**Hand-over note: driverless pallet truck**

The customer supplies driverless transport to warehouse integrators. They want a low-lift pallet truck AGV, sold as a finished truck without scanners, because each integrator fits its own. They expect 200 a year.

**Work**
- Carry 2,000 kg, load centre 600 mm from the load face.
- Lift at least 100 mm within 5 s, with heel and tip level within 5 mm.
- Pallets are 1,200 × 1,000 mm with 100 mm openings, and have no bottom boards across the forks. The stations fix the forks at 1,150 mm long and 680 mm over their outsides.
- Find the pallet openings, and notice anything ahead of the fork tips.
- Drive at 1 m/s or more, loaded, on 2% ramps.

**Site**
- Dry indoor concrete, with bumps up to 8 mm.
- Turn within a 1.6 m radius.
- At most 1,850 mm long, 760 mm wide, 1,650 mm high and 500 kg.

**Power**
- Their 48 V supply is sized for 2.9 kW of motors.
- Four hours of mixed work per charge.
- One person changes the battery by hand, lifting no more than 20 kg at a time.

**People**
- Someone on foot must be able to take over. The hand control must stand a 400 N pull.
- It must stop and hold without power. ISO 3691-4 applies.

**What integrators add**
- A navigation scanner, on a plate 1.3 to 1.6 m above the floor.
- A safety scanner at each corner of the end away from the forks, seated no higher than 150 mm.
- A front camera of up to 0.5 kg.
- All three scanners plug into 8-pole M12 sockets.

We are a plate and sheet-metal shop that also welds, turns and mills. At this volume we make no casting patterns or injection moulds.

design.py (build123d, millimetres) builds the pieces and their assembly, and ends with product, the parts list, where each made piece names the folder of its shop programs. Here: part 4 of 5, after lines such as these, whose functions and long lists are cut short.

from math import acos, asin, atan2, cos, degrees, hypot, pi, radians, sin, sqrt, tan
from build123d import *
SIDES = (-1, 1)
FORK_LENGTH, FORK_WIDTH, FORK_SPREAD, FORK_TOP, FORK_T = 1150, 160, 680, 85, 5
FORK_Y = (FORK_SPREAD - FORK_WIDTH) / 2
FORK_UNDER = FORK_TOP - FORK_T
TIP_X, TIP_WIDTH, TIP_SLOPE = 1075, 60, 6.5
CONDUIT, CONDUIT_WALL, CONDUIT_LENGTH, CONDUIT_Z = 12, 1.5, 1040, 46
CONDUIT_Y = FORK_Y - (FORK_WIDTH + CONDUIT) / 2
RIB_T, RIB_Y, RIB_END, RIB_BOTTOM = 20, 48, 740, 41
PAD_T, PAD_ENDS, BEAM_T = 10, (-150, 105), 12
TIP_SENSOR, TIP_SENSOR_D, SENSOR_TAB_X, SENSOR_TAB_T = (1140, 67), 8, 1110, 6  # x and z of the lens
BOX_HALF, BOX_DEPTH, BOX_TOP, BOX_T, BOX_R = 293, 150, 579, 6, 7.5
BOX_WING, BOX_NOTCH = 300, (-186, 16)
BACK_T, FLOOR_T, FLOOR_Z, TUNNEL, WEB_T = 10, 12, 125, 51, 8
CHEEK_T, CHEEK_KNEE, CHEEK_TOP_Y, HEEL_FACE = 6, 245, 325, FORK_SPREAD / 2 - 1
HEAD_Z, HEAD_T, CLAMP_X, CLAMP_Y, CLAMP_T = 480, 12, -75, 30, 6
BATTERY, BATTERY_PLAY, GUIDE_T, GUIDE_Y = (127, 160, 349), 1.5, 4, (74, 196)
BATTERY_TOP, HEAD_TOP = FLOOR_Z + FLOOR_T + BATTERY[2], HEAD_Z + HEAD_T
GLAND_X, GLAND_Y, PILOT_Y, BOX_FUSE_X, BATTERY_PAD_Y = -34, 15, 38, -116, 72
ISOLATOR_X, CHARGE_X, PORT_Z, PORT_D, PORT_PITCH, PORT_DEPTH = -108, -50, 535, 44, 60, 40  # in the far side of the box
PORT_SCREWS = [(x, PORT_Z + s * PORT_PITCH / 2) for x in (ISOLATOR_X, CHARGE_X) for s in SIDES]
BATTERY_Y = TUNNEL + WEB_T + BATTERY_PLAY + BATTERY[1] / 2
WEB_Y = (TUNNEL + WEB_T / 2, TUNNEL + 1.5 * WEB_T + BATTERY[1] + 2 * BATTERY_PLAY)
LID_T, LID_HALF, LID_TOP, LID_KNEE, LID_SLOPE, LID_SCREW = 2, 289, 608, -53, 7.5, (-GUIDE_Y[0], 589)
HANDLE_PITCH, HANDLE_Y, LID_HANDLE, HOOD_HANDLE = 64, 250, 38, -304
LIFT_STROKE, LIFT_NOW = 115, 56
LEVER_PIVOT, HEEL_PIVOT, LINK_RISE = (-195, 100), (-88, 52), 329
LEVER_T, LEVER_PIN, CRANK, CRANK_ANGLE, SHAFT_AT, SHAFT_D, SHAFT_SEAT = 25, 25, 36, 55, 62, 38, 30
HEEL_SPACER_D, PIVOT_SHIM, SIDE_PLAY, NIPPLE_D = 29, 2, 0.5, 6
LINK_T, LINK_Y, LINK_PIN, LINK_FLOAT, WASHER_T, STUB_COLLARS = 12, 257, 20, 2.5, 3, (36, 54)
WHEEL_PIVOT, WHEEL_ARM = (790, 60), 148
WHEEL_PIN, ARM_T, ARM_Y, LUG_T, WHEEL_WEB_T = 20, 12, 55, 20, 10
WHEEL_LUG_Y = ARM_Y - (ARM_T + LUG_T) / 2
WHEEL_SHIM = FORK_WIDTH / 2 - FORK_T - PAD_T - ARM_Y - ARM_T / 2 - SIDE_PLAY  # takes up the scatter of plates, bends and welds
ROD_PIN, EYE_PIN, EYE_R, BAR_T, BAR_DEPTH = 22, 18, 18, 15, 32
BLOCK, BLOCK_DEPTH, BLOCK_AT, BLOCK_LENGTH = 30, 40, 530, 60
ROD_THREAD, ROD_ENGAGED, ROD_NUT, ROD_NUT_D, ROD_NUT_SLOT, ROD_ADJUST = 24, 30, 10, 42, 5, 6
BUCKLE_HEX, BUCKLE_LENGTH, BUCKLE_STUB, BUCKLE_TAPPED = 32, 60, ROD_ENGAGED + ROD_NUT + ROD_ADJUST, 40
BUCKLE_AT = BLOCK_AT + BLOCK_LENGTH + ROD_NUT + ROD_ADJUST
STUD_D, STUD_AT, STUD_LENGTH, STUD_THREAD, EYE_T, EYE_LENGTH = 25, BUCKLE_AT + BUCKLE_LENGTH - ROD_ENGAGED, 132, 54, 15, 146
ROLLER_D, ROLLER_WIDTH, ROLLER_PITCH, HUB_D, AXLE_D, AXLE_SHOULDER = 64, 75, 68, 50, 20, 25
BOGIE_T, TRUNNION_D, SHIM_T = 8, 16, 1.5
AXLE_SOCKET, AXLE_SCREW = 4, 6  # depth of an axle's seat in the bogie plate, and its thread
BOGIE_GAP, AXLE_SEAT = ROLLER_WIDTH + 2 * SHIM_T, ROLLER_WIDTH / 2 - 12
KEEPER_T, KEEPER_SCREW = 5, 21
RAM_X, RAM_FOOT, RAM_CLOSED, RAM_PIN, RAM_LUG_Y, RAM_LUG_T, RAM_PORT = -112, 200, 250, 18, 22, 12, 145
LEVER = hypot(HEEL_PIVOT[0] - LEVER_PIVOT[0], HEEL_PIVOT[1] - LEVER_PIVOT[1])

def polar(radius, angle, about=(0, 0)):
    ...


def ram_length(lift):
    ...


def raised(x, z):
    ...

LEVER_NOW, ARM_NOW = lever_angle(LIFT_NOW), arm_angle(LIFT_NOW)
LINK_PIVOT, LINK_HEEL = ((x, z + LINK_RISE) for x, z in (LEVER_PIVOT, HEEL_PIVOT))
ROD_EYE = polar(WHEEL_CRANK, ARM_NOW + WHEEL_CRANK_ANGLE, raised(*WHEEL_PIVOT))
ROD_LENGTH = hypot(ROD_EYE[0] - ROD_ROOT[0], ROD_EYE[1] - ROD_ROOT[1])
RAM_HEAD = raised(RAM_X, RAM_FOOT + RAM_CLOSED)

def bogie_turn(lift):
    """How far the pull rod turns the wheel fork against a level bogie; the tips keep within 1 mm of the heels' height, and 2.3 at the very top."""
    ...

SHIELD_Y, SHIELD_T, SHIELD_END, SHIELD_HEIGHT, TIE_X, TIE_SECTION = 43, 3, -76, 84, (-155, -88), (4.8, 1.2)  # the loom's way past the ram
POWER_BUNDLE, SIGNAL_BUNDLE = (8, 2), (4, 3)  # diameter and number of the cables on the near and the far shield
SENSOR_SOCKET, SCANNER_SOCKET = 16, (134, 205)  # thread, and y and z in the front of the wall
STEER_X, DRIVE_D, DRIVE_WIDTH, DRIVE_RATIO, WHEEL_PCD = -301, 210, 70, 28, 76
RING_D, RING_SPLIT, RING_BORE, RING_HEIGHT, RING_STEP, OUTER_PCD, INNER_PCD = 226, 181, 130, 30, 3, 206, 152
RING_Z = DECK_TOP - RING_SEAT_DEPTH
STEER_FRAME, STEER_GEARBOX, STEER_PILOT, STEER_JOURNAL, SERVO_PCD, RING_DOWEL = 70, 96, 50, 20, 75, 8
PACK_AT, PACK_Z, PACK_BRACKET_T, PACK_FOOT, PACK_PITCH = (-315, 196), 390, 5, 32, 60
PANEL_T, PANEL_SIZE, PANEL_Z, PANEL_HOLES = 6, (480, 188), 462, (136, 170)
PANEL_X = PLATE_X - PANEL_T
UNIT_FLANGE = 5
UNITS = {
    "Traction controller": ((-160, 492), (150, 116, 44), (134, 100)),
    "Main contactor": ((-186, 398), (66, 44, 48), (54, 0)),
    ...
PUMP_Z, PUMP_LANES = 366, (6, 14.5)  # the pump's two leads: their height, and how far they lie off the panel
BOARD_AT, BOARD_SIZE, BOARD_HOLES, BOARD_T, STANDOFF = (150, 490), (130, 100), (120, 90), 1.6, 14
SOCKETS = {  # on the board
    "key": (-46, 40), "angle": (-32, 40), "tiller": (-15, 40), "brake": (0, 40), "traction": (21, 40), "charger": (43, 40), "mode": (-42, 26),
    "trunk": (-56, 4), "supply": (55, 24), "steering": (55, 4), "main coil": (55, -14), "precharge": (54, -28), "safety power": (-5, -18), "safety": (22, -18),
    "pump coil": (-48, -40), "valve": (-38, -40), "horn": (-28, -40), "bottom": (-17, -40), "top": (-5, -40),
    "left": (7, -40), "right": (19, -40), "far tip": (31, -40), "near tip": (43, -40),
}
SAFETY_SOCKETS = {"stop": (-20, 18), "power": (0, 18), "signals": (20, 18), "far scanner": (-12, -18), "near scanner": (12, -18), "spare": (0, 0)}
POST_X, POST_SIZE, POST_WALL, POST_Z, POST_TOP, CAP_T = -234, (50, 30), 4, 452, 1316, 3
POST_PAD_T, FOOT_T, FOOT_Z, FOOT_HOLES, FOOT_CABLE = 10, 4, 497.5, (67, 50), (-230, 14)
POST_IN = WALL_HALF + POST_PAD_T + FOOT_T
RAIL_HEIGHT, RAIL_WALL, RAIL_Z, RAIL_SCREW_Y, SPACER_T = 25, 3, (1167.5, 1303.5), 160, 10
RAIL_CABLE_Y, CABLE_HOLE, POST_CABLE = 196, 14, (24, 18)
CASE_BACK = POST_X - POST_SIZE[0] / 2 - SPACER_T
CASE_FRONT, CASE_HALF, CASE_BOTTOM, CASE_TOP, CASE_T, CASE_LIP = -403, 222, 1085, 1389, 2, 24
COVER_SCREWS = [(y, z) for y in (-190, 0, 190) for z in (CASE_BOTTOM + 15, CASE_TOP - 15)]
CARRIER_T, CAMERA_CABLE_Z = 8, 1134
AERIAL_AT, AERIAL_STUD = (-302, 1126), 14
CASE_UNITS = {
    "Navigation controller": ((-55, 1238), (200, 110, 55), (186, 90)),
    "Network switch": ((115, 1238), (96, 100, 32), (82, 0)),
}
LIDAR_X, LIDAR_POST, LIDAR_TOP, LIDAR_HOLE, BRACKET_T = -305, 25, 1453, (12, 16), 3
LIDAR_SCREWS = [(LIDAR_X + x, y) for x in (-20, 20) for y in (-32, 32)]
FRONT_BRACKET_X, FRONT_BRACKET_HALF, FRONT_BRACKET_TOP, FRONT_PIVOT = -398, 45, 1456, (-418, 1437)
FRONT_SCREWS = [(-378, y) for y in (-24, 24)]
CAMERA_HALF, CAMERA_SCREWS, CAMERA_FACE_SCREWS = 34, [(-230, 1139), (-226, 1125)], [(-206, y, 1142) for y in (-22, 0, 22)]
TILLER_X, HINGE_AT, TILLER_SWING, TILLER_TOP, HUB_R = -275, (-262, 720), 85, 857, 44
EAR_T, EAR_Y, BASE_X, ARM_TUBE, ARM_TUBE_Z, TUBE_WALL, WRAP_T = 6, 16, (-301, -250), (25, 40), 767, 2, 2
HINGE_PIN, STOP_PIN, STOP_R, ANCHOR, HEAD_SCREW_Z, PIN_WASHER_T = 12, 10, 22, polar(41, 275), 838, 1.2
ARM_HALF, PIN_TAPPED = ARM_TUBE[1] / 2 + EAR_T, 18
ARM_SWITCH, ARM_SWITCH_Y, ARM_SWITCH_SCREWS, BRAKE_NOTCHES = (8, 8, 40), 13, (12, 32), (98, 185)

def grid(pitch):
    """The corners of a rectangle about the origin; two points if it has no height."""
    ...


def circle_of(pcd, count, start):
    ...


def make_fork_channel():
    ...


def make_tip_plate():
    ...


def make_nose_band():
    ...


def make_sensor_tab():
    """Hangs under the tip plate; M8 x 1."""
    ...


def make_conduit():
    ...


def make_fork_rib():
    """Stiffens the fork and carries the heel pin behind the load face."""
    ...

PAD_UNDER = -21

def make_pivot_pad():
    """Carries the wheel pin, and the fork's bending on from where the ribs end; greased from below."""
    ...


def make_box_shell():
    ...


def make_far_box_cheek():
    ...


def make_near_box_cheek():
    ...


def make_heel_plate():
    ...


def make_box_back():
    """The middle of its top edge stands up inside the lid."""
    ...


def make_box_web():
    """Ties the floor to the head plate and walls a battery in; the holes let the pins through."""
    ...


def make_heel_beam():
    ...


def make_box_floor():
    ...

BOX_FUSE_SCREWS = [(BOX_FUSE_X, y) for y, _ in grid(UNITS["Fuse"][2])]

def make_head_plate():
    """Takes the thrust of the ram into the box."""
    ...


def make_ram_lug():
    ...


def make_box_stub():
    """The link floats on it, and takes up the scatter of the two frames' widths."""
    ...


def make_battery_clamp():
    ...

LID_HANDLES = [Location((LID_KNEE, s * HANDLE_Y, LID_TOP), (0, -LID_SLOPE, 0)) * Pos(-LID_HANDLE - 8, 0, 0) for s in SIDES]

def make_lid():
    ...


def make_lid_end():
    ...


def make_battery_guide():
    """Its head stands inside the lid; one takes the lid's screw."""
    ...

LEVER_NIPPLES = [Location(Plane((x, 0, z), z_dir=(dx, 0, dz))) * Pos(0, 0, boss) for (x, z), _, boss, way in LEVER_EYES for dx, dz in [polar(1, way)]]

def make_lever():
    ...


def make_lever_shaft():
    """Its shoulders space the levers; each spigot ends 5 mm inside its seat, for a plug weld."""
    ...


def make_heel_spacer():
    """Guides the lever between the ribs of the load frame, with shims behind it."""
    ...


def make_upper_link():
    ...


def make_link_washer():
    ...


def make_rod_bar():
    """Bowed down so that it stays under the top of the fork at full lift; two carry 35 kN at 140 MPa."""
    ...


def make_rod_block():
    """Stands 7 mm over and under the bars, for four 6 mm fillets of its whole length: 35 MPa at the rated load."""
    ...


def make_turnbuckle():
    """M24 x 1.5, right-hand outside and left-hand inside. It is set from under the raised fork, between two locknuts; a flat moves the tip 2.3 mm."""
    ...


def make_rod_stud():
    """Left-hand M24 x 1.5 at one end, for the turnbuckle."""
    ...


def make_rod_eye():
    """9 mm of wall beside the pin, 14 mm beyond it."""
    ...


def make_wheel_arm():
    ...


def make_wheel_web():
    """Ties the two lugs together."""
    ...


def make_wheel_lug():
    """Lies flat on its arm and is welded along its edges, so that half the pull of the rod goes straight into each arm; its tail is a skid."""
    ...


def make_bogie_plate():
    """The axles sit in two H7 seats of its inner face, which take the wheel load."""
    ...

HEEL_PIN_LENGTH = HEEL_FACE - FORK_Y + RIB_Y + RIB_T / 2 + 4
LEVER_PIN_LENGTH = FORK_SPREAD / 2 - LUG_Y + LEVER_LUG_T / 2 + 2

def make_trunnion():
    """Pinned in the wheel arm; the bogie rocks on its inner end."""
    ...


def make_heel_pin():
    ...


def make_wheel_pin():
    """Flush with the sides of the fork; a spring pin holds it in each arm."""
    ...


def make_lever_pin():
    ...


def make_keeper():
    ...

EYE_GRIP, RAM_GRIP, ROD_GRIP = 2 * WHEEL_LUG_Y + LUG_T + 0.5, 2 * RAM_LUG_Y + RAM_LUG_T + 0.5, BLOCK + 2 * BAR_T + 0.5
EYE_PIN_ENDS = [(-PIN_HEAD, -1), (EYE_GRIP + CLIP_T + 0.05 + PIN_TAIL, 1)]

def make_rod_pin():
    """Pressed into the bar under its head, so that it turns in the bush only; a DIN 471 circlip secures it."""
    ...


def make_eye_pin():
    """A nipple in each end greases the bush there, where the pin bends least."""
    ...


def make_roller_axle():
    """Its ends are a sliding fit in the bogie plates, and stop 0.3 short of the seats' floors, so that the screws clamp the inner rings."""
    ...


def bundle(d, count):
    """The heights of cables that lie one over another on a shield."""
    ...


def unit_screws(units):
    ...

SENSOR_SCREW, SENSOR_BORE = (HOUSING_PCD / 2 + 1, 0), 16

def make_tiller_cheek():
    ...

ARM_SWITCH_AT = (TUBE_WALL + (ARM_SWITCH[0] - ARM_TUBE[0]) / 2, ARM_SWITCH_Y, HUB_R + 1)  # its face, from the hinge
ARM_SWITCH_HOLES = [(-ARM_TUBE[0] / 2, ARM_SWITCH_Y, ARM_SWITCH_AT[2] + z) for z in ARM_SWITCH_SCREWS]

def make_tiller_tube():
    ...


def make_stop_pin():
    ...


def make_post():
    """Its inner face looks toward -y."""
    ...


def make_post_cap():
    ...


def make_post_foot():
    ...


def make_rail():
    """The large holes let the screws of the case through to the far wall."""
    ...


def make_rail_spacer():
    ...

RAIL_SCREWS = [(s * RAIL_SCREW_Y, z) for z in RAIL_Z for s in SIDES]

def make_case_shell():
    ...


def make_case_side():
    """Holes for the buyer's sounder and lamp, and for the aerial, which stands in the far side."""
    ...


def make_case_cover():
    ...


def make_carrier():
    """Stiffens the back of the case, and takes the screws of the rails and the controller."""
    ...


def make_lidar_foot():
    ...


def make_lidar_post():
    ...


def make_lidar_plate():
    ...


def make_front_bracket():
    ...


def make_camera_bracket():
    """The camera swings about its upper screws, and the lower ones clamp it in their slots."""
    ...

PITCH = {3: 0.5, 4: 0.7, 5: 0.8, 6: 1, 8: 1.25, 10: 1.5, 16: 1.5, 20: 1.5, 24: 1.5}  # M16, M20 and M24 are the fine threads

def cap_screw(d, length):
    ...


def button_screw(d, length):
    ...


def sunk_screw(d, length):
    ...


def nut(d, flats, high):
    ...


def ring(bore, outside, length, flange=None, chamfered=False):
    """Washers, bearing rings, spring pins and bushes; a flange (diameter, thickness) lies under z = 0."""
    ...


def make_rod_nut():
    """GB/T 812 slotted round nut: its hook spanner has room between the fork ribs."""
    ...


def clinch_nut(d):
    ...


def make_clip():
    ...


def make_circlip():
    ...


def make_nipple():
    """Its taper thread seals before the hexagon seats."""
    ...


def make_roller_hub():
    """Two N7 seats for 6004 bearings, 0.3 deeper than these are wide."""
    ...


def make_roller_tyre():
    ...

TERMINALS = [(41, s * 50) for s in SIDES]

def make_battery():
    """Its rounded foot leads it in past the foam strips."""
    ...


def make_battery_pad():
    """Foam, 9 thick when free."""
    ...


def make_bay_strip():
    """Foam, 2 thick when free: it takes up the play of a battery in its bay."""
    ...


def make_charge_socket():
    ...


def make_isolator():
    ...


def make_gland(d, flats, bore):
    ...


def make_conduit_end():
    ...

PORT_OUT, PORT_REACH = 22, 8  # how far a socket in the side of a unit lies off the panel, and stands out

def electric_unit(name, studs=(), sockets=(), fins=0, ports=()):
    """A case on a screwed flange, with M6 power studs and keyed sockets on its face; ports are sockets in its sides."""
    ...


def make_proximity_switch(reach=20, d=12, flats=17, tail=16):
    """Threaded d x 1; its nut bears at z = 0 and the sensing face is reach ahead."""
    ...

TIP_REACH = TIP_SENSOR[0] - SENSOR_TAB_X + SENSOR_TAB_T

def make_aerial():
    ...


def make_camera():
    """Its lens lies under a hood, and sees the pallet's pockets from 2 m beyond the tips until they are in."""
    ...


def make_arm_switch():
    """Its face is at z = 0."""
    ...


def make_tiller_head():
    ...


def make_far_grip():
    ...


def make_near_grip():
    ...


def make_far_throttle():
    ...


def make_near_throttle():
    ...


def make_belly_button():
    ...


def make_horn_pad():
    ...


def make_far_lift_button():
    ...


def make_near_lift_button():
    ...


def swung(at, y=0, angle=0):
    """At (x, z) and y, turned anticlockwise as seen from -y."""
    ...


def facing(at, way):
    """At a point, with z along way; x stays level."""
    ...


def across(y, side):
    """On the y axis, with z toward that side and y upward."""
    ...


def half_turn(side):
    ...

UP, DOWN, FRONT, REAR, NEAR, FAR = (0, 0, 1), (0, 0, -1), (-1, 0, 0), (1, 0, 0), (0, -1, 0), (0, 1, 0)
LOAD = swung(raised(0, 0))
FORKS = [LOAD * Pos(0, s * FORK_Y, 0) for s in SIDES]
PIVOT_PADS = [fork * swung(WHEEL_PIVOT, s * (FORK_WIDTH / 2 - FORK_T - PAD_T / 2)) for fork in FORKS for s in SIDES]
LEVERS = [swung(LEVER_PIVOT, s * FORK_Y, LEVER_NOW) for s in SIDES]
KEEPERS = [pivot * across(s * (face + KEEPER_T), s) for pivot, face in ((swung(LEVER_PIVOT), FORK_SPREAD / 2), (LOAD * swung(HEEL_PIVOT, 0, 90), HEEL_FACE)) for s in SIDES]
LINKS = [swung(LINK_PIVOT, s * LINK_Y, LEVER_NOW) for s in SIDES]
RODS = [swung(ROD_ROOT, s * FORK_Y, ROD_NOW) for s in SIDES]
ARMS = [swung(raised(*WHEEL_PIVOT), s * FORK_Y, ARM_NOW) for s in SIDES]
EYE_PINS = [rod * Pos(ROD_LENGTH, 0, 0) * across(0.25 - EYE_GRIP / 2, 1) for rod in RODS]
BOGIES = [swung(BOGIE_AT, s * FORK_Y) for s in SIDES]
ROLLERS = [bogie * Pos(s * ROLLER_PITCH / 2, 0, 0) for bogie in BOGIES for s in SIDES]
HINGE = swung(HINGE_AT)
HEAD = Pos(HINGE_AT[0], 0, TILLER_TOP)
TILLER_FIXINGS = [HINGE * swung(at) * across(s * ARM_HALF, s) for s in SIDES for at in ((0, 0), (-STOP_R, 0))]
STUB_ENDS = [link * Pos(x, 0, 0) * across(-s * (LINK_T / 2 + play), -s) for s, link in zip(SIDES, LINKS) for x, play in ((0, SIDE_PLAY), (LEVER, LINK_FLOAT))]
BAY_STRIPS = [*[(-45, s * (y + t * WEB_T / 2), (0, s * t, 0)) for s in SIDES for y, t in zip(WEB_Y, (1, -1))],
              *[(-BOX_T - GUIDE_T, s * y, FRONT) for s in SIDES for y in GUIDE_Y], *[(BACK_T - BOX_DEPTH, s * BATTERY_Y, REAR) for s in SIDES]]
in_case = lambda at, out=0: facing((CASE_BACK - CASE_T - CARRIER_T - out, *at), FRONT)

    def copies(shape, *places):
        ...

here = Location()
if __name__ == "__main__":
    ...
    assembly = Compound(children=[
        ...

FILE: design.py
        HINGE * Pos(-STOP_R, 0, 0) * across(0, 1) * make_stop_pin(),  # Stop pin-1
        *copies(make_tiller_cheek(), *[HINGE * Pos(0, s * (ARM_TUBE[1] + EAR_T) / 2, 0) for s in SIDES]),  # Tiller cheek
        Pos(HINGE_AT[0], 0, ARM_TUBE_Z) * make_tiller_tube(),  # Tiller tube-1
        HINGE * Pos(*ARM_SWITCH_AT) * make_arm_switch(),  # Arm switch-1
        *copies(button_screw(3, 6), *[HINGE * facing(at, FRONT) for at in ARM_SWITCH_HOLES]),  # Switch screw
        *copies(ring(5.3, 15, PIN_WASHER_T), *TILLER_FIXINGS),  # Tiller washer
        *copies(button_screw(5, 16), *[place * Pos(0, 0, PIN_WASHER_T) for place in TILLER_FIXINGS]),  # Tiller screw
        *copies(button_screw(5, 16), *[swung((HINGE_AT[0], HEAD_SCREW_Z)) * across(s * ARM_HALF, s) for s in SIDES]),  # Head screw
        HEAD * make_tiller_head(),  # Tiller head-1
        HEAD * make_near_grip(),  # Near grip-1
        HEAD * make_far_grip(),  # Far grip-1
        HEAD * make_near_throttle(),  # Near throttle-1
        HEAD * make_far_throttle(),  # Far throttle-1
        HEAD * make_near_lift_button(),  # Near lift button-1
        HEAD * make_far_lift_button(),  # Far lift button-1
        HEAD * make_belly_button(),  # Belly button-1
        HEAD * make_horn_pad(),  # Horn pad-1

        # Gantry
        *copies(make_post(), *[Pos(POST_X, s * (POST_IN + POST_SIZE[1] / 2), POST_Z) * half_turn(s) for s in SIDES]),  # Post
        *copies(make_post_cap(), *[Pos(POST_X, s * (POST_IN + POST_SIZE[1] / 2), POST_TOP) for s in SIDES]),  # Post cap
        *copies(make_post_foot(), *[Pos(POST_X, s * (POST_IN - FOOT_T / 2), FOOT_Z) for s in SIDES]),  # Post foot
        *copies(cap_screw(8, 12), *[swung((POST_X + x, FOOT_Z + z)) * across(s * POST_IN, s) for s in SIDES for x, z in grid(FOOT_HOLES)]),  # Post screw
        *copies(make_rail(), *[Pos(POST_X, 0, z) for z in RAIL_Z]),  # Rail
        *copies(make_rail_spacer(), *[Pos(CASE_BACK, 0, z) for z in RAIL_Z]),  # Rail spacer
        *copies(cap_screw(6, 25), *[facing((CASE_BACK + SPACER_T + RAIL_WALL, *at), REAR) for at in RAIL_SCREWS]),  # Rail screw
        here * make_case_shell(),  # Case shell-1
        *copies(make_case_side(), *[Pos(0, s * (CASE_HALF - CASE_T / 2), 0) for s in SIDES]),  # Case side
        Pos(CASE_BACK - CASE_T, 0, 0) * make_carrier(),  # Carrier-1
        Pos(CASE_FRONT, 0, 0) * make_case_cover(),  # Case cover-1
        *copies(clinch_nut(4), *[facing((CASE_FRONT + CASE_T, *at), REAR) for at in COVER_SCREWS]),  # Cover nut
        *copies(button_screw(4, 8), *[facing((CASE_FRONT - CASE_T, *at), FRONT) for at in COVER_SCREWS]),  # Cover screw
        in_case(CASE_UNITS["Navigation controller"][0]) * electric_unit("Navigation controller", (), [(x, -46, 20) for x in (-60, -30, 0, 30, 60)], 19),  # Navigation controller-1
        in_case(CASE_UNITS["Network switch"][0]) * electric_unit("Network switch", (), [(0, y, 16) for y in (-36, -18, 0, 18, 36)]),  # Network switch-1
        swung(AERIAL_AT) * across(CASE_HALF, 1) * make_aerial(),  # Aerial-1
        swung(AERIAL_AT) * across(CASE_HALF - CASE_T, -1) * nut(AERIAL_STUD, 21, 7),  # Aerial nut-1
        *copies(cap_screw(5, 10), *[in_case(at, UNIT_FLANGE) for at in unit_screws(CASE_UNITS)]),  # Controller screw
        Pos(LIDAR_X, 0, CASE_TOP) * make_lidar_foot(),  # Lidar foot-1
        Pos(LIDAR_X, 0, CASE_TOP + BRACKET_T) * make_lidar_post(),  # Lidar post-1
        Pos(LIDAR_X, 0, LIDAR_TOP) * make_lidar_plate(),  # Lidar plate-1
        here * make_front_bracket(),  # Front bracket-1
        *copies(clinch_nut(5), *[facing((*at, CASE_TOP - CASE_T), DOWN) for at in LIDAR_SCREWS + FRONT_SCREWS]),  # Roof nut
        *copies(cap_screw(5, 10), *[Pos(*at, CASE_TOP + BRACKET_T) for at in LIDAR_SCREWS + FRONT_SCREWS]),  # Roof screw
        *copies(button_screw(5, 10), *[swung(FRONT_PIVOT) * across(s * FRONT_BRACKET_HALF, s) for s in SIDES]),  # Tilt screw
        *copies(nut(5, 8, 4.7), *[swung(FRONT_PIVOT) * across(s * (FRONT_BRACKET_HALF - BRACKET_T), -s) for s in SIDES]),  # Tilt nut
        facing((CASE_BACK - CASE_T, RAIL_CABLE_Y, RAIL_Z[0]), REAR) * ring(11, CABLE_HOLE, 16, (18, 1.5)),  # Trunk grommet-1
        *copies(ring(8, CABLE_HOLE, 5, (18, 1.5)), facing((CASE_BACK - CASE_T, 0, CAMERA_CABLE_Z), REAR), Pos(LIDAR_X, 0, CASE_TOP - CASE_T)),  # Camera grommet
        here * make_camera_bracket(),  # Camera bracket-1
        here * make_camera(),  # Camera-1
        *copies(button_screw(4, 8), *[swung(at) * across(s * (CAMERA_HALF + BRACKET_T), s) for s in SIDES for at in CAMERA_SCREWS]),  # Camera screw
        *copies(button_screw(3, 6), *[facing(at, REAR) for at in CAMERA_FACE_SCREWS]),  # Camera face screw

        # Load frame
        LOAD * make_box_shell(),  # Box shell-1
        LOAD * Pos(-BOX_DEPTH, 0, 0) * make_box_back(),  # Box back-1
        LOAD * Pos(0, 0, FLOOR_Z) * make_box_floor(),  # Box floor-1
        LOAD * make_near_box_cheek(),  # Near box cheek-1
        LOAD * make_far_box_cheek(),  # Far box cheek-1
        *copies(make_heel_plate(), *[LOAD * Pos(0, s * (HEEL_FACE - CHEEK_T / 2), 0) for s in SIDES]),  # Heel plate
        LOAD * Pos(0, 0, HEAD_Z) * make_head_plate(),  # Head plate-1
        *copies(make_ram_lug(), *[swung(RAM_HEAD, s * RAM_LUG_Y) for s in SIDES]),  # Ram lug
        *copies(make_box_stub(), *[LOAD * swung(LINK_HEEL) * across(s * (BOX_HALF - BOX_T), -s) for s in SIDES]),  # Box stub
        *copies(make_box_web(), *[LOAD * Pos(0, s * y, 0) for s in SIDES for y in WEB_Y]),  # Box web
        *copies(make_battery_guide(), *[LOAD * Pos(-BOX_T, s * y, 0) for s in SIDES for y in GUIDE_Y]),  # Battery guide
        LOAD * Pos(-BOX_T, 0, 0) * make_heel_beam(),  # Heel beam-1
        *copies(make_fork_channel(), *FORKS),  # Fork channel
        *copies(make_fork_rib(), *[fork * Pos(0, s * RIB_Y, 0) for fork in FORKS for s in SIDES]),  # Fork rib
        *copies(make_pivot_pad(), *PIVOT_PADS),  # Pivot pad
        *copies(make_nose_band(), *FORKS),  # Nose band
        *copies(make_tip_plate(), *[fork * swung((TIP_X, FORK_UNDER), 0, -TIP_SLOPE) for fork in FORKS]),  # Tip plate
        *copies(make_sensor_tab(), *[fork * Pos(SENSOR_TAB_X, 0, 0) for fork in FORKS]),  # Sensor tab
        *copies(make_conduit(), *[LOAD * Pos(0, s * CONDUIT_Y, CONDUIT_Z) for s in SIDES]),  # Conduit
        *copies(make_proximity_switch(TIP_REACH, TIP_SENSOR_D, 13, 10), *[fork * facing((TIP_SENSOR[0] - TIP_REACH, 0, TIP_SENSOR[1]), FRONT) for fork in FORKS]),  # Tip photocell
        *copies(ring(5, 8, BOX_T + 10, (11, 1)), *[LOAD * facing((-BOX_T, s * CONDUIT_Y, CONDUIT_Z), REAR) for s in SIDES]),  # Conduit grommet
        *copies(make_conduit_end(), *[LOAD * facing((CONDUIT_LENGTH, s * CONDUIT_Y, CONDUIT_Z), REAR) for s in SIDES]),  # Conduit end
        *copies(make_battery(), *[LOAD * Pos(CLAMP_X, s * BATTERY_Y, FLOOR_Z + FLOOR_T) for s in SIDES]),  # Battery
        *copies(make_bay_strip(), *[LOAD * facing((x, y, BOX_WING), way) for x, y, way in BAY_STRIPS]),  # Bay strip
        LOAD * Pos(CLAMP_X, 0, HEAD_TOP) * make_battery_clamp(),  # Battery clamp-1
        *copies(make_battery_pad(), *[LOAD * Pos(CLAMP_X, s * BATTERY_PAD_Y, BATTERY_TOP) for s in SIDES]),  # Battery pad
        *copies(cap_screw(8, 16), *[LOAD * Pos(CLAMP_X, s * CLAMP_Y, HEAD_TOP + CLAMP_T) for s in SIDES]),  # Clamp screw
        *copies(cap_screw(5, 12), *[LOAD * Pos(*at, HEAD_TOP + UNIT_FLANGE) for at in BOX_FUSE_SCREWS]),  # Fuse screw
        *copies(make_gland(20, 24, 8), *[LOAD * Pos(GLAND_X, s * GLAND_Y, HEAD_TOP) for s in SIDES]),  # Gland
        LOAD * Pos(GLAND_X, PILOT_Y, HEAD_TOP) * make_gland(12, 15, 4),  # Pilot gland-1
        LOAD * facing((CHARGE_X, BOX_HALF, PORT_Z), FAR) * make_charge_socket(),  # Charge socket-1
        LOAD * facing((ISOLATOR_X, BOX_HALF, PORT_Z), FAR) * make_isolator(),  # Isolator-1
        *copies(cap_screw(5, 12), *[LOAD * facing((x, BOX_HALF + UNIT_FLANGE, z), FAR) for x, z in PORT_SCREWS]),  # Socket screw
        LOAD * make_lid(),  # Lid-1
        *copies(make_lid_end(), *[LOAD * Pos(0, s * (LID_HALF - LID_T / 2), 0) for s in SIDES]),  # Lid end
        *copies(button_screw(4, 8), *[LOAD * place * facing((x, y, -LID_T), DOWN) for place in LID_HANDLES for x, y in grid((HANDLE_PITCH, 0))]),  # Lid handle screw
        LOAD * facing((LID_T - BOX_T, *LID_SCREW), REAR) * button_screw(4, 6),  # Lid screw-1

        # Lift linkage
        *copies(make_lever(), *LEVERS),  # Lever
        swung(polar(SHAFT_AT, LEVER_NOW, LEVER_PIVOT)) * across(0, 1) * make_lever_shaft(),  # Lever shaft-1
        *copies(ring(LEVER_PIN, LEVER_PIN + 3, LEVER_T), *[lever * Pos(x, 0, 0) * across(-LEVER_T / 2, 1) for lever in LEVERS for x in (0, LEVER)]),  # Lever bush
        *copies(make_heel_spacer(), *[lever * Pos(LEVER, 0, 0) * across(s * (LEVER_T / 2 + SIDE_PLAY), s) for lever in LEVERS for s in SIDES]),  # Heel spacer
        *copies(ring(LEVER_PIN + 0.1, 35, PIVOT_SHIM), *[lever * Pos(LEVER, 0, 0) * across(s * (RIB_Y - RIB_T / 2), -s) for lever in LEVERS for s in SIDES]),  # Heel shim
        *copies(ring(LEVER_PIN + 0.1, 35, PIVOT_SHIM), *[lever * across(s * (LEVER_T / 2 + SIDE_PLAY), s) for lever in LEVERS for s in SIDES]),  # Lever shim
        *copies(ring(ROD_PIN, ROD_PIN + 3, LEVER_T), *[rod * across(-LEVER_T / 2, 1) for rod in RODS]),  # Crank bush
        *copies(make_nipple(), *[lever * place * Pos(0, 0, 0.5) for lever in LEVERS for place in LEVER_NIPPLES]),  # Lever nipple
        *copies(make_lever_pin(), *[swung(LEVER_PIVOT) * across(s * (FORK_SPREAD / 2 - LEVER_PIN_LENGTH), s) for s in SIDES]),  # Lever pin
        *copies(make_heel_pin(), *[LOAD * swung(HEEL_PIVOT) * across(s * (HEEL_FACE - HEEL_PIN_LENGTH), s) for s in SIDES]),  # Heel pin
        *copies(make_keeper(), *KEEPERS),  # Keeper
        *copies(sunk_screw(5, 12), *[keeper * Pos(0, y, 0) for keeper in KEEPERS for y in (0, KEEPER_SCREW)]),  # Keeper screw
        *copies(make_upper_link(), *LINKS),  # Upper link
        *copies(ring(LINK_PIN, LINK_PIN + 3, 11.5, (30, 1)), *[link * Pos(x, 0, 0) * across(s * LINK_T / 2, -s) for s, link in zip(SIDES, LINKS) for x in (0, LEVER)]),  # Link bush
        *copies(make_link_washer(), *STUB_ENDS),  # Link washer
        *copies(button_screw(8, 16), *[end * Pos(0, 0, WASHER_T) for end in STUB_ENDS]),  # Link screw
        *copies(make_rod_bar(), *[rod * Pos(0, s * (BLOCK + BAR_T) / 2, 0) for rod in RODS for s in SIDES]),  # Rod bar
        *copies(make_rod_block(), *[rod * facing((BLOCK_AT, 0, 0), REAR) for rod in RODS]),  # Rod block
        *copies(make_rod_stud(), *[rod * facing((STUD_AT, 0, 0), REAR) for rod in RODS]),  # Rod stud
        *copies(make_turnbuckle(), *[rod * facing((BUCKLE_AT, 0, 0), REAR) for rod in RODS]),  # Turnbuckle
        *copies(make_rod_nut(), *[rod * facing((BLOCK_AT + BLOCK_LENGTH, 0, 0), REAR) for rod in RODS]),  # Rod nut
        *copies(make_rod_nut(), *[rod * facing((BUCKLE_AT + BUCKLE_LENGTH, 0, 0), REAR) for rod in RODS]),  # Stud nut
        *copies(make_rod_eye(), *[rod * Pos(ROD_LENGTH, s * (STUD_D + EYE_T) / 2, 0) for rod in RODS for s in SIDES]),  # Rod eye
        *copies(make_rod_pin(), *[rod * across(0.25 - ROD_GRIP / 2, 1) for rod in RODS]),  # Rod pin
        *copies(make_circlip(), *[rod * across(0.25 + ROD_GRIP / 2, 1) * Rot(0, 0, 90) for rod in RODS]),  # Rod lock
        *copies(make_eye_pin(), *EYE_PINS),  # Eye pin
        *copies(make_nipple(), *[place * facing((0, 0, z + s * 0.5), (0, 0, s)) for place in EYE_PINS for z, s in EYE_PIN_ENDS]),  # Eye nipple
        *copies(make_clip(), *[place * Pos(0, 0, EYE_GRIP) * Rot(0, 0, 90) for place in EYE_PINS]),  # Eye clip
        *copies(make_wheel_arm(), *[arm * Pos(0, s * ARM_Y, 0) for arm in ARMS for s in SIDES]),  # Wheel arm
        *copies(make_wheel_web(), *ARMS),  # Wheel web
        *copies(make_wheel_lug(), *[arm * Pos(0, s * WHEEL_LUG_Y, 0) for arm in ARMS for s in SIDES]),  # Wheel lug
        *copies(ring(EYE_PIN, EYE_PIN + 2, LUG_T), *[swung(ROD_EYE, s * FORK_Y + t * WHEEL_LUG_Y) * across(-LUG_T / 2, 1) for s in SIDES for t in SIDES]),  # Lug bush
        *copies(ring(WHEEL_PIN, WHEEL_PIN + 3, PAD_T + FORK_T), *[arm * across(s * (FORK_WIDTH / 2 - FORK_T - PAD_T), s) for arm in ARMS for s in SIDES]),  # Fork bush
        *copies(ring(WHEEL_PIN + 0.1, 28, WHEEL_SHIM), *[arm * across(s * (FORK_WIDTH / 2 - FORK_T - PAD_T), -s) for arm in ARMS for s in SIDES]),  # Wheel shim
        *copies(make_nipple(), *[pad * facing((0, 0, PAD_UNDER - 0.5), DOWN) for pad in PIVOT_PADS]),  # Fork nipple
        *copies(make_wheel_pin(), *[arm * across(-s * FORK_WIDTH / 2, s) for s, arm in zip(SIDES, ARMS)]),  # Wheel pin
        *copies(ring(2.4, 4, 36), *[arm * Pos(0, s * ARM_Y, -18) for arm in ARMS for s in SIDES]),  # Wheel lock
        *copies(ring(TRUNNION_D, TRUNNION_D + 2, BOGIE_T, (24, 1)), *[bogie * across(s * (BOGIE_GAP / 2 + BOGIE_T), -s) for bogie in BOGIES for s in SIDES]),  # Bogie bush
        *copies(make_bogie_plate(), *[bogie * across(s * (BOGIE_GAP / 2 + BOGIE_T), s) for bogie in BOGIES for s in SIDES]),  # Bogie plate
        *copies(make_trunnion(), *[arm * Pos(WHEEL_ARM, 0, 0) * across(s * BOGIE_GAP / 2, s) for arm in ARMS for s in SIDES]),  # Trunnion
        *copies(ring(2.4, 4, 40), *[arm * Pos(WHEEL_ARM, s * ARM_Y, -20) for arm in ARMS for s in SIDES]),  # Trunnion lock
        *copies(make_roller_hub(), *[roller * across(0, 1) for roller in ROLLERS]),  # Roller hub
        *copies(make_roller_tyre(), *[roller * across(0, 1) for roller in ROLLERS]),  # Roller tyre
        *copies(make_roller_axle(), *[roller * across(0, 1) for roller in ROLLERS]),  # Roller axle
        *copies(ring(27.2, 42, 12, chamfered=True), *[roller * across(s * ROLLER_WIDTH / 2, -s) for roller in ROLLERS for s in SIDES]),  # Roller outer ring
        *copies(ring(AXLE_D, 27, 12, chamfered=True), *[roller * across(s * ROLLER_WIDTH / 2, -s) for roller in ROLLERS for s in SIDES]),  # Roller inner ring
        *copies(ring(AXLE_D + 0.1, 26, SHIM_T), *[roller * across(s * ROLLER_WIDTH / 2, s) for roller in ROLLERS for s in SIDES]),  # Roller shim
        *copies(sunk_screw(AXLE_SCREW, 16), *[roller * across(s * (BOGIE_GAP / 2 + BOGIE_T), s) for roller in ROLLERS for s in SIDES]),  # Axle screw
    ])

    def named(name, *numbers):
        return [f"{name}-{k}" for k in numbers or (1,)]

    def every(name, count):
        return named(name, *range(1, count + 1))

    def share(k, *kinds):
        """The k-th set of copies of each kind, given as a name or as (name, copies in a set)."""
        kinds = [(kind, 1) if isinstance(kind, str) else kind for kind in kinds]
        return [f"{name}-{(k - 1) * count + j + 1}" for name, count in kinds for j in range(count)]

    def one(*kinds):
        return share(1, *kinds)

    def made(material, finish, *names, **words):
        return {name: {"folder": name.lower().replace(" ", "_"), "material": material, "finish": finish, **words} for name in names}

    def standard(size, *names, **words):
        return {name: {"bought": size, **words} for name in names}

    def bought(what, grams, finish, material="steel", **words):
        return {"bought": what, "grams": grams, "finish": finish, "material": material, **words}

    def thread(d, start, end, male=False, pitch=None):
        return {"male": male, "d": d, "pitch": pitch or PITCH[d], "from": start, "to": end}

    def joined(how, firsts, seconds):
        """Each of firsts to the one copy of seconds, or to its own."""
        return [[a, b, how] for a, b in zip(firsts, seconds * len(firsts))]

    def hinge(name, on, moves, at, axis, **words):
        return {"name": name, "type": "hinge", "on": on, "moves": moves, "at": at, "axis": axis, **words}

    def put(names, way, travel):
        return {"put": names, "from": way, "travel": travel}

    def inward(name, count, travel, sign=1):
        """Near copies from -y and far ones from +y; sign -1 brings them from the middle."""
        return [put(share(k, (name, count)), (0, sign * s, 0), travel) for k, s in HANDS]

    def group(name, first, *steps):
        return {"group": name, "steps": [{"put": [first]}, *steps]}

    def at_y(point, y=0):
        return point[0], y, point[1]

    def cable(d, finish, *route):
        """Straight runs between corners, bent to 3.5 diameters; a name changes the body that carries the corners after it."""
        corners, body = [], "chassis"
        for item in route:
            if isinstance(item, str):
                body = item
            else:
                corners.append((body, Vector(item)))
        ways = [(b - a).normalized() for (_, a), (_, b) in zip(corners, corners[1:])]
        through = []
        for (body, at), before, after in zip(corners, ways[:1] + ways, ways + ways[-1:]):
            reach = 3.5 * d * tan(radians(before.get_angle(after)) / 2)
            through += [[body, tuple(at + way * step), tuple(way)] for way, step in ([(before, -reach), (after, reach)] if reach > 0.01 else [(after, 0)])]
        return {"d": d, "finish": finish, "through": through}

    def socket(name, out=20):
        """The plug in a socket of the board, and the corner over it."""
        x, y, z = PANEL_X + PANEL_T - STANDOFF - BOARD_T - 7, BOARD_AT[0] - SOCKETS[name][0], BOARD_AT[1] + SOCKETS[name][1]
        return (x, y, z), (x - out, y, z)

    def safety(name, out=21):
        """The same on the safety controller."""
        (y, z), (*_, deep), _ = UNITS["Safety controller"]
        x, y, z = PANEL_X - deep - 8, y - SAFETY_SOCKETS[name][0], z + SAFETY_SOCKETS[name][1]
        return (x, y, z), (x - out, y, z)

    def port(name, side, height, out=18):
        """The same in the near or far side of a unit, that far over its middle."""
        (y, z), _, (pitch, _) = UNITS[name]
        x, y = PANEL_X - PORT_OUT, y + side * (pitch / 2 - 7 + PORT_REACH)
        return (x, y, z + height), (x, y + side * out, z + height)

    def spliced(first, second):
        """One cable, which bends freely between the two stretches."""
        return {**first, "through": first["through"] + second["through"]}

    def round_hinge(*corners):
        """Corners given as radius and angle about the tiller's hinge."""
        return [at_y(polar(*corner, HINGE_AT)) for corner in corners]

    def lowered(*points):
        """Corners on the load frame, given as lowered."""
        return "load frame", *[at_y(raised(x, z), y) for x, y, z in points]

    def lifting(start, end, seconds, steps=12):
        """The forks go from one height to another, and the floor keeps the bogies level."""
        heights = [start + (end - start) * (k + 1) / steps for k in range(steps)]
        return [{"move": {"lift": ram_length(lift) - ram_length(LIFT_NOW), "near bogie": bogie_turn(lift), "far bogie": bogie_turn(lift)},
                 "seconds": seconds / steps, "steady": True} for lift in heights]

    S235, S355, DC01, CRMO, AL = "mild steel S235", "structural steel S355", "steel DC01", "alloy steel 42CrMo4", "aluminium 6061-T6"
    BLUE, BLACK, GREY, ZINC, BRIGHT = "#0090f0 paint", "#141518 paint", "#2b2d31 paint", "zinc steel", "steel"
    DARK, ORANGE, TAN = "#17181a plastic", "#d98a1e plastic", "#c8a284 plastic"
    RED, SHEATH, SIGNAL = "red rubber", "black rubber", "grey rubber"
    POLE_X, POLE_Z, (INNER_POLE, OUTER_POLE) = CLAMP_X + TERMINALS[0][0], BATTERY_TOP + 18, (BATTERY_Y + y for _, y in TERMINALS)
    PORT_BACK, STUD_Z = BOX_HALF - PORT_DEPTH, PORT_Z + 10
    (MINUS_Z, PLUS_Z), POWER_Y = bundle(*POWER_BUNDLE), POWER_BUNDLE[0] / 2 - SHIELD_Y
    (PILOT_Z, *TIP_Z), SIGNAL_Y = bundle(*SIGNAL_BUNDLE), SHIELD_Y - SIGNAL_BUNDLE[0] / 2
    (RETURN_X, FEED_X), LANE_Z, LOOP_Z, PUMP_STUD_Z = (PANEL_X - out for out in PUMP_LANES), 427, 262, PACK_Z + 139
    HANDS, SIDE_NAME = ((1, -1), (2, 1)), {1: "near", 2: "far"}
    DRIVE_UNIT = "steer-drive unit: 48 V 1.5 kW 3000 rpm brushless motor, 28:1 helical-bevel gearbox, 12 N m spring-applied brake with 24 V 30 W coil and hand release, encoder"
    STEERING_UNIT = "48 V 200 W servo with absolute encoder and size 70 planetary gearbox, 40:1, whose output runs in taper rollers: 3.2 kN radial at mid shaft"
    SLEWING_RING = f"sealed four-point ball slewing bearing {RING_BORE} x {RING_D} x {RING_HEIGHT + RING_STEP}, with two dowel holes"
    CYLINDER = "single-acting hydraulic cylinder, 45 mm ram, 115 mm stroke, 250 bar, with a hose-burst valve in its port"
    CASTOR = "sprung swivel castor with 80 mm twin polyurethane wheel, 400 kg, 10 mm of travel against 600 N of preload and 45 N/mm"
    DRIVE_WHEEL = "polyurethane drive wheel 210 x 70, 1200 kg"
    ROLLER = "load roller 64 x 75, 600 kg: cast polyurethane 93 Shore A, bonded to a blasted and grooved steel core"
    TILLER_HEAD = "24 V CAN tiller head with throttles, lift buttons, horn button and a wired belly switch"
    ANGLE_SENSOR = "24 V hollow-shaft absolute angle sensor"
    BUSH = lambda size, grams: bought(f"PTFE-lined steel bush {size}", grams, "blackened steel")
    GREASED_BUSH = lambda size, grams: bought(f"POM-lined steel bush {size}, with grease hole and pockets, 120 MPa", grams, "blackened steel")
    M12 = [thread(12, (0, 0, -13), (0, 0, 0), True, 1)]
    M22 = [thread(22, (0, 0, 0), (0, 0, -22), True, 1)]

    product = {
        "name": "Low-lift pallet AGV",
        "yearly": 200,
        "pieces": {
            **made(S235, BLUE, "Chassis wall", "Deck", "Castor shelf", "Castor gusset", "Near chassis cheek", "Far chassis cheek", "Cheek end",
                   "Skirt floor", "Skirt rim", "Scanner pad", "Post pad", "Hood tab", "Loom shield", "Box shell", "Box back", "Box floor", "Near box cheek", "Far box cheek",
                   "Heel plate", "Box web", "Battery guide", "Heel beam", "Keeper"),
            **made(S355, BLUE, "Back plate", "Lever lug", "Ram bracket", "Chassis stub", "Head plate", "Ram lug", "Box stub", "Lever", "Lever shaft", "Upper link", "Rod bar", "Rod eye"),
            **made(S355, BLUE, "Rod block", threads=[thread(ROD_THREAD, (0, 0, 0), (0, 0, BLOCK_LENGTH))]),
            **made(S355, BLUE, "Rod stud", threads=[thread(ROD_THREAD, (0, 0, 0), (0, 0, STUD_THREAD), True)]),
            **made(S355, ZINC, "Turnbuckle", threads=[thread(ROD_THREAD, (0, 0, -BUCKLE_STUB), (0, 0, -2.5), True),
                                                      thread(ROD_THREAD, (0, 0, BUCKLE_LENGTH), (0, 0, BUCKLE_LENGTH - BUCKLE_TAPPED))]),
            **made(S235, BLACK, "Scanner mount", "Sensor tab", "Conduit", "Bridge"),
            # The channel and the nose band are of the cold-forming grade S355MC, which bends to one thickness
            **made(S355, BLACK, "Fork channel", "Nose band", "Tip plate", "Fork rib", "Pivot pad", "Wheel arm", "Wheel web", "Wheel lug", "Bogie plate"),
            **made(DC01, BLACK, "Lid", "Lid end"),
            **made(S235, GREY, "Post", "Post cap", "Post foot", "Rail", "Rail spacer", "Lidar foot", "Lidar post", "Lidar plate", "Front bracket", "Camera bracket",
                   "Tiller ear", "Tiller shoe", "Tiller wrap", "Tiller cheek", "Tiller tube"),
            **made(S355, GREY, "Spindle"),
            **made(DC01, GREY, "Case shell", "Case side", "Case cover"),
            **made(S235, ZINC, "Vane", "Steering post", "Steering plate", "Pack bracket", "Carrier", "Battery clamp", "Link washer", "Heel spacer", "Spindle spacer"),
            **made(S355, ZINC, "Stop cam"),
            **made(CRMO, BRIGHT, "Ram pin", "Lever pin", "Heel pin", "Rod pin", "Eye pin", "Pinion"),
            **made(CRMO, "blackened steel", "Wheel pin", "Trunnion"),
            **made("steel C45", BRIGHT, "Ring gear", "Roller axle", "Hinge pin", "Stop pin"),
            **made("acetal (POM)", DARK, "Spring sleeve"),
            **made(AL, "aluminium", "Panel"),
            **made(AL, "black anodised aluminium", "Tiller housing"),
            **made("ABS", DARK, "Hood wall", "Hood top", "Hood strap", "Tiller cover"),
            **made("FR4", "green", "Interface board"),

            **standard("ISO4762 M4x40", "Sensor screw"),
            **standard("ISO4762 M5x10", "Unit screw", "Controller screw", "Roof screw", finish=ZINC),
            **standard("ISO4762 M5x12", "Fuse screw", "Socket screw"),
            **standard("ISO4762 M6x16", "Panel screw", "Stop screw"),
            **standard("ISO4762 M6x25", "Rail screw"),
            **standard("ISO4762 M8x12", "Post screw", finish=ZINC),
            **standard("ISO4762 M8x16", "Castor screw", "Pack screw", "Bracket screw", "Bridge screw", "Clamp screw"),
            **standard("ISO4762 M8x100", "Steering screw"),
            **standard("ISO4762 M10x25", "Wheel screw"),
            **standard("ISO4762 M10x45", "Ring screw"),
            **standard("ISO4762 M10x65", "Gear screw"),
            **standard("ISO7380 M3x6", "Board screw", "Switch screw"),
            **standard("ISO7380 M4x6", "Lid screw"),
            **standard("ISO7380 M3x6", "Camera face screw", finish=ZINC),
            **standard("ISO7380 M4x8", "Cover screw", "Lid handle screw"),
            **standard("ISO7380 M4x8", "Camera screw", "Scanner screw", finish=ZINC),
            **standard("ISO7380 M4x10", "Hood handle screw"),
            **standard("ISO7380 M5x6", "Duct screw"),
            **standard("ISO7380 M5x8", "Loom screw"),
            **standard("ISO7380 M5x10", "Tilt screw", finish=ZINC),
            **standard("ISO7380 M5x16", "Tiller screw", finish=ZINC),
            **standard("ISO7380 M5x16", "Head screw"),
            **standard("ISO7380 M6x12", "Hood screw"),
            **standard("ISO7380 M6x12", "Mount screw", finish=ZINC),
            **standard("ISO7380 M8x16", "Link screw"),
            **standard("ISO10642 M5x12", "Keeper screw", finish=BLUE),
            **standard("ISO10642 M5x16", "Servo screw"),
            **standard("ISO10642 M6x16", "Housing screw", "Axle screw"),
            **standard("ISO4026 M3x6", "Collar screw"),
            **standard("ISO4026 M5x6", "Pinion screw"),
            **standard("ISO4032 M4", "Scanner nut"),
            **standard("ISO4032 M5", "Tilt nut"),
            **standard("ISO4035 M16x1.5", "Socket nut"),
            **standard("ISO4035 M14x1", "Aerial nut"),
            **standard("CLINCH M4", "Cover nut"),
            **standard("CLINCH M5", "Roof nut"),
            **standard("STANDOFF M3x14", "Standoff"),
            **standard("DIN6799 12", "Ram clip", "Eye clip"),
            **standard("ISO2338 6x36", "Spring anchor"),
            **standard("ISO2338 8x28", "Ring dowel"),
            **standard("BEARING 6004", "Roller outer ring", "Roller inner ring"),
            **standard("BEARING 6005", "Tiller outer ring", "Tiller inner ring"),
            "Lever bush": GREASED_BUSH("25 x 28 x 25", 20),
            "Crank bush": GREASED_BUSH("22 x 25 x 25", 18),
            "Link bush": BUSH("20 x 23 x 11.5, flanged", 12),
            "Fork bush": GREASED_BUSH("20 x 23 x 15", 11),
            "Bogie bush": BUSH("16 x 18 x 8, flanged", 5),
            "Ear bush": BUSH("12 x 14 x 6", 2),
            "Lug bush": GREASED_BUSH("18 x 20 x 20", 7),
            **standard("DIN 3405 flush grease nipple M6", "Lever nipple", "Eye nipple", "Fork nipple", grams=1.5, finish=ZINC, material="steel", threads=[thread(NIPPLE_D, (0, 0, 0), (0, 0, -5.5), True)]),
            **standard("DIN 988 shims 25 x 35, 2 mm in all as drawn, chosen to leave 0.5 of play", "Heel shim", "Lever shim", grams=7, finish=BRIGHT, material="steel"),
            "Wheel shim": bought(f"DIN 988 shims 20 x 28, {WHEEL_SHIM:g} mm in all as drawn, chosen to leave 0.5 of play", 8, BRIGHT),
            "Trunnion lock": bought("ISO 8752 spring pin 4 x 40", 2, "blackened steel"),
            "Wheel lock": bought("ISO 8752 spring pin 4 x 36", 2, "blackened steel"),
            "Rod lock": bought("DIN 471 circlip 22 x 1.2", 1.5, "blackened steel", "spring steel", flexible=True),
            "Roller shim": bought("DIN 988 shim washer 20 x 26 x 1.5", 2.5, BRIGHT),
            "Spindle shim": bought("DIN 988 shim washer 25 x 35 x 1", 4, BRIGHT),
            "Steering washer": bought("DIN 7349 heavy washer M8, 21 x 4", 9, ZINC),
            "Rod nut": bought("GB/T 812 slotted round locknut M24 x 1.5, with thread lock", 72, ZINC, threads=[thread(ROD_THREAD, (0, 0, 0), (0, 0, ROD_NUT))]),
            "Stud nut": bought("GB/T 812 slotted round locknut M24 x 1.5, left-hand, with thread lock", 72, ZINC, threads=[thread(ROD_THREAD, (0, 0, 0), (0, 0, ROD_NUT))]),
            "Spindle nut": bought("GUK self-locking shaft nut M20 x 1, 32 x 9.6", 30, ZINC, threads=[thread(20, (0, 0, 0), (0, 0, -9.6), pitch=1)]),
            "Limiter": bought("flanged compression limiter M6 x 4", 1.5, "blackened steel"),
            **{f"{place} grommet": bought(f"push-in rubber grommet for a {hole} mm hole", grams, SHEATH, "rubber")
               for place, hole, grams in (("Trunk", CABLE_HOLE, 1.4), ("Camera", CABLE_HOLE, 1), ("Spindle", 10, 0.6), ("Conduit", 8, 0.6))},
            "Key": bought("DIN 6885 parallel key 5 x 5 x 25", 5, BRIGHT),
            "Tiller spring": bought("torsion spring, wire 4 EN 10270-1 DH, coil 70, 5 turns, radial legs, 50 degrees of preload", 112, "blackened steel", "spring steel"),
            "Drag spring": bought("ball-bearing disc spring 54.5 x 40.5 x 0.6, 1.3 high when free", 5, "blackened steel", "spring steel", flexible=True),
            "Drag washer": bought("nylon thrust washer 40.4 x 56 x 1", 1.3, DARK, "PA6"),
            "Tiller washer": bought("ISO 7093 large washer M5, 15 x 1.2", 1.5, ZINC),
            "Handle": bought("wire bow handle, 64 mm centres, M4", 24, "chrome", threads=[thread(4, (x, y, 0), (x, y, 8)) for x, y in grid((HANDLE_PITCH, 0))]),

            "Drive gearbox": bought(DRIVE_UNIT, 16500, "#3a3d42 paint", "cast iron",
                                    threads=[thread(10, (x, y, RING_Z + RING_STEP), (x, y, RING_Z + RING_STEP - 19)) for x, y in circle_of(INNER_PCD, 6, 30)]),
            "Drive hub": bought(DRIVE_UNIT, 2400, BRIGHT, threads=[thread(10, (x, y, -14), (x, y, -30)) for x, y in circle_of(WHEEL_PCD, 5, 90)]),
            "Layshaft": bought(DRIVE_UNIT, 600, BRIGHT),
            "Motor pinion": bought(DRIVE_UNIT, 120, BRIGHT),
            "Traction stator": bought(DRIVE_UNIT, 7800, "aluminium"),
            "Traction rotor": bought(DRIVE_UNIT, 3300, BRIGHT),
            "Brake": bought(DRIVE_UNIT, 2400, ZINC),
            "Encoder": bought(DRIVE_UNIT, 120, DARK, "PA6"),
            "Drive rim": bought(DRIVE_WHEEL, 3700, "#3a3d42 paint", "cast iron"),
            "Drive tyre": bought(DRIVE_WHEEL, 1000, TAN, "polyurethane"),
            "Roller hub": bought(ROLLER, 440, BRIGHT),
            "Roller tyre": bought(ROLLER, 110, TAN, "polyurethane"),
            "Slewing outer ring": bought(SLEWING_RING, 3200, BRIGHT),
            "Slewing inner ring": bought(SLEWING_RING, 2800, BRIGHT),
            "Steering gearbox": bought(STEERING_UNIT, 1900, "aluminium", threads=[thread(5, (x, y, 0), (x, y, 11)) for x, y in circle_of(SERVO_PCD, 4, 45)]),
            "Steering servo": bought(STEERING_UNIT, 1100, BLACK),
            "Steering shaft": bought(STEERING_UNIT, 170, BRIGHT),
            "Barrel": bought(CYLINDER, 2700, BLACK),
            "Ram": bought(CYLINDER, 2500, "chrome"),
            "Power pack": bought("hydraulic power pack, 48 V 1.2 kW, with tank, check valve, 190 bar relief valve, 24 V lowering valve "
                                 "and a pressure-compensated regulator that holds lowering to 3.3 L/min", 8500, "#3a3d42 paint",
                                 threads=[thread(8, (50, y, 0), (36, y, 0)) for y, _ in grid((PACK_PITCH, 0))]),
            "Castor plate": bought(CASTOR, 650, ZINC),
            "Castor stem": bought(CASTOR, 310, ZINC),
            "Castor spring": bought(CASTOR, 170, "blackened steel", "spring steel"),
            "Castor fork": bought(CASTOR, 430, ZINC),
            "Castor wheel": bought(CASTOR, 850, TAN, "polyurethane"),
            "Battery": bought("24 V 50 Ah LiFePO4 battery with carrying handle, protection board and thermistor", 17000, "#2f3338 paint"),
            "Battery pad": bought("self-adhesive EPDM foam pad 36 x 20 x 9", 1, SHEATH, "foam"),
            "Bay strip": bought("self-adhesive EPDM foam tape 30 x 2, 260 mm long", 2, SHEATH, "foam"),
            "Charge socket": bought("48 V 50 A charging inlet with a sprung cap, and a pilot contact that the plug opens", 110, DARK, "PA6"),
            "Isolator": bought("battery isolator switch 48 V 150 A with a lockable handle", 260, "#c8201a plastic", "PA6"),
            "Gland": bought("M20 x 1.5 cable gland for 6 to 12 mm", 9, DARK, "PA6", threads=[thread(20, (0, 0, 0), (0, 0, 2 - HEAD_T), True)]),
            "Pilot gland": bought("M12 x 1.5 cable gland for 3 to 6 mm", 4, DARK, "PA6", threads=[thread(12, (0, 0, 0), (0, 0, 2 - HEAD_T), True, 1.5)]),
            "Conduit end": bought("ribbed grommet insert for 12 x 12 tube, 6 mm hole", 0.7, DARK, "LDPE"),
            "Window trim": bought("push-on rubber edge trim, 287 mm long", 14, SHEATH, "rubber"),
            "Duct": bought("closed PVC wiring duct 40 x 30, 112 mm long", 22, "#8d9094 plastic", "PVC", flexible=True),
            "Duct cover": bought("snap-on PVC cover for a 40 mm wiring duct, 112 mm long", 12, "#8d9094 plastic", "PVC", flexible=True),
            "Loom clip": bought("rubber-lined steel P-clip for two 8 mm cables, 12 wide, M5", 7, ZINC),
            **{f"{kind} tie": bought("cable tie 4.8 x 120", 0.7, DARK, "PA6", flexible=True) for kind in ("Power", "Signal")},
            "Traction controller": bought("48 V 90 A brushless motor controller with two-channel safe torque off, drivers for brake and contactor, CAN, "
                                          "and wired inputs for manual mode, the tiller's interlock and emergency reverse", 1400, "aluminium", "aluminium"),
            "Safety controller": bought("24 V 5 W programmable safety controller, PL d, 20 inputs: stop button (2), two scanners (4), automatic, manual, enable, arm, belly, pilot, "
                                        "reset, feedback and six free for a detector ahead of the forks, with muting by mode; two force-guided 6 A contacts in series, two STO outputs", 240, "#e8c21a plastic", "PC"),
            "Sensor socket": bought("8-pole M12 panel socket, M16 x 1.5, with blanking plug", 22, "nickel", "brass", threads=[thread(SENSOR_SOCKET, (0, 0, 0), (0, 0, -12), True)]),
            "Horn": bought("24 V 20 W disc horn, 105 dB", 140, BLACK, threads=[thread(6, (0, 0, 0), (0, 0, 12), True)]),
            "Aerial": bought("2.4 and 5 GHz puck aerial, M14 x 1 stud", 35, DARK, "PC", threads=[thread(AERIAL_STUD, (0, 0, -1), (0, 0, -12), True, 1)]),
            "Contactor": bought("DC contactor 48 V 100 A with mirror contact, 24 V coil", 380, DARK, "PA6"),
            "Fuse": bought("100 A 80 V bolt-down fuse in its holder", 90, DARK, "PA6"),
            "Fuse block": bought("split-bus block for four 80 V blade fuses: 10 A and 2 A on one stud, 25 A and 2 A on the other", 150, DARK, "PA6"),
            "Converter": bought("DC converter 48 V to 24 V 10 A, with remote on", 420, "aluminium", "aluminium"),
            "Steering driver": bought("48 V 20 A servo driver with two-channel safe torque off and CAN", 450, BLACK, "aluminium"),
            "Navigation controller": bought("24 V 20 W AGV navigation controller with CAN and Ethernet", 1300, "aluminium", "aluminium"),
            "Network switch": bought("24 V 5 W wireless Ethernet switch", 380, BLACK),
            "Camera": bought("24 V 6 W pallet depth camera", 190, BLACK, "aluminium",
                             threads=[thread(4, (x, s * CAMERA_HALF, z), (x, s * (CAMERA_HALF - 8), z)) for x, z in CAMERA_SCREWS for s in SIDES]
                             + [thread(3, (x, y, z), (x - 8, y, z)) for x, y, z in CAMERA_FACE_SCREWS]),
            **{f"{place} switch": bought("24 V inductive proximity switch M12, flush, 4 mm range", 30, "nickel", "brass", threads=M12) for place in ("Bottom", "Top", "Steering")},
            "Arm switch": bought("24 V inductive proximity switch 8 x 8 x 40, 3 mm range", 12, "nickel", "brass",
                                 threads=[thread(3, (-ARM_SWITCH[0] / 2, 0, z), (ARM_SWITCH[0] / 2, 0, z)) for z in ARM_SWITCH_SCREWS]),
            "Tip photocell": bought("24 V laser photoelectric sensor M8 with background suppression, 2 mm beam", 12, "nickel", "brass",
                                    threads=[thread(TIP_SENSOR_D, (0, 0, -TIP_REACH), (0, 0, 0), True, 1)]),
            "Stop button": bought("22 mm emergency stop button", 35, "#c8201a plastic", "PA6", threads=M22),
            "Key switch": bought("22 mm key switch: off, on, and reset against a spring", 45, DARK, "PA6", threads=M22),
            "Mode selector": bought("22 mm key selector switch: automatic or manual, stays put, the key comes out in both", 45, DARK, "PA6", threads=M22),
            "Contact block": bought("two-pole 24 V 6 A contact block with plug-in terminals for a 22 mm panel switch", 25, DARK, "PA6", threads=[thread(22, (0, 0, 0), (0, 0, -20), pitch=1)]),
            "Angle sensor": bought(ANGLE_SENSOR, 70, DARK, "PA6"),
            "Sensor hub": bought(ANGLE_SENSOR, 40, BRIGHT, threads=[thread(3, (0, -14, 0), (0, -SENSOR_BORE / 2, 0))]),
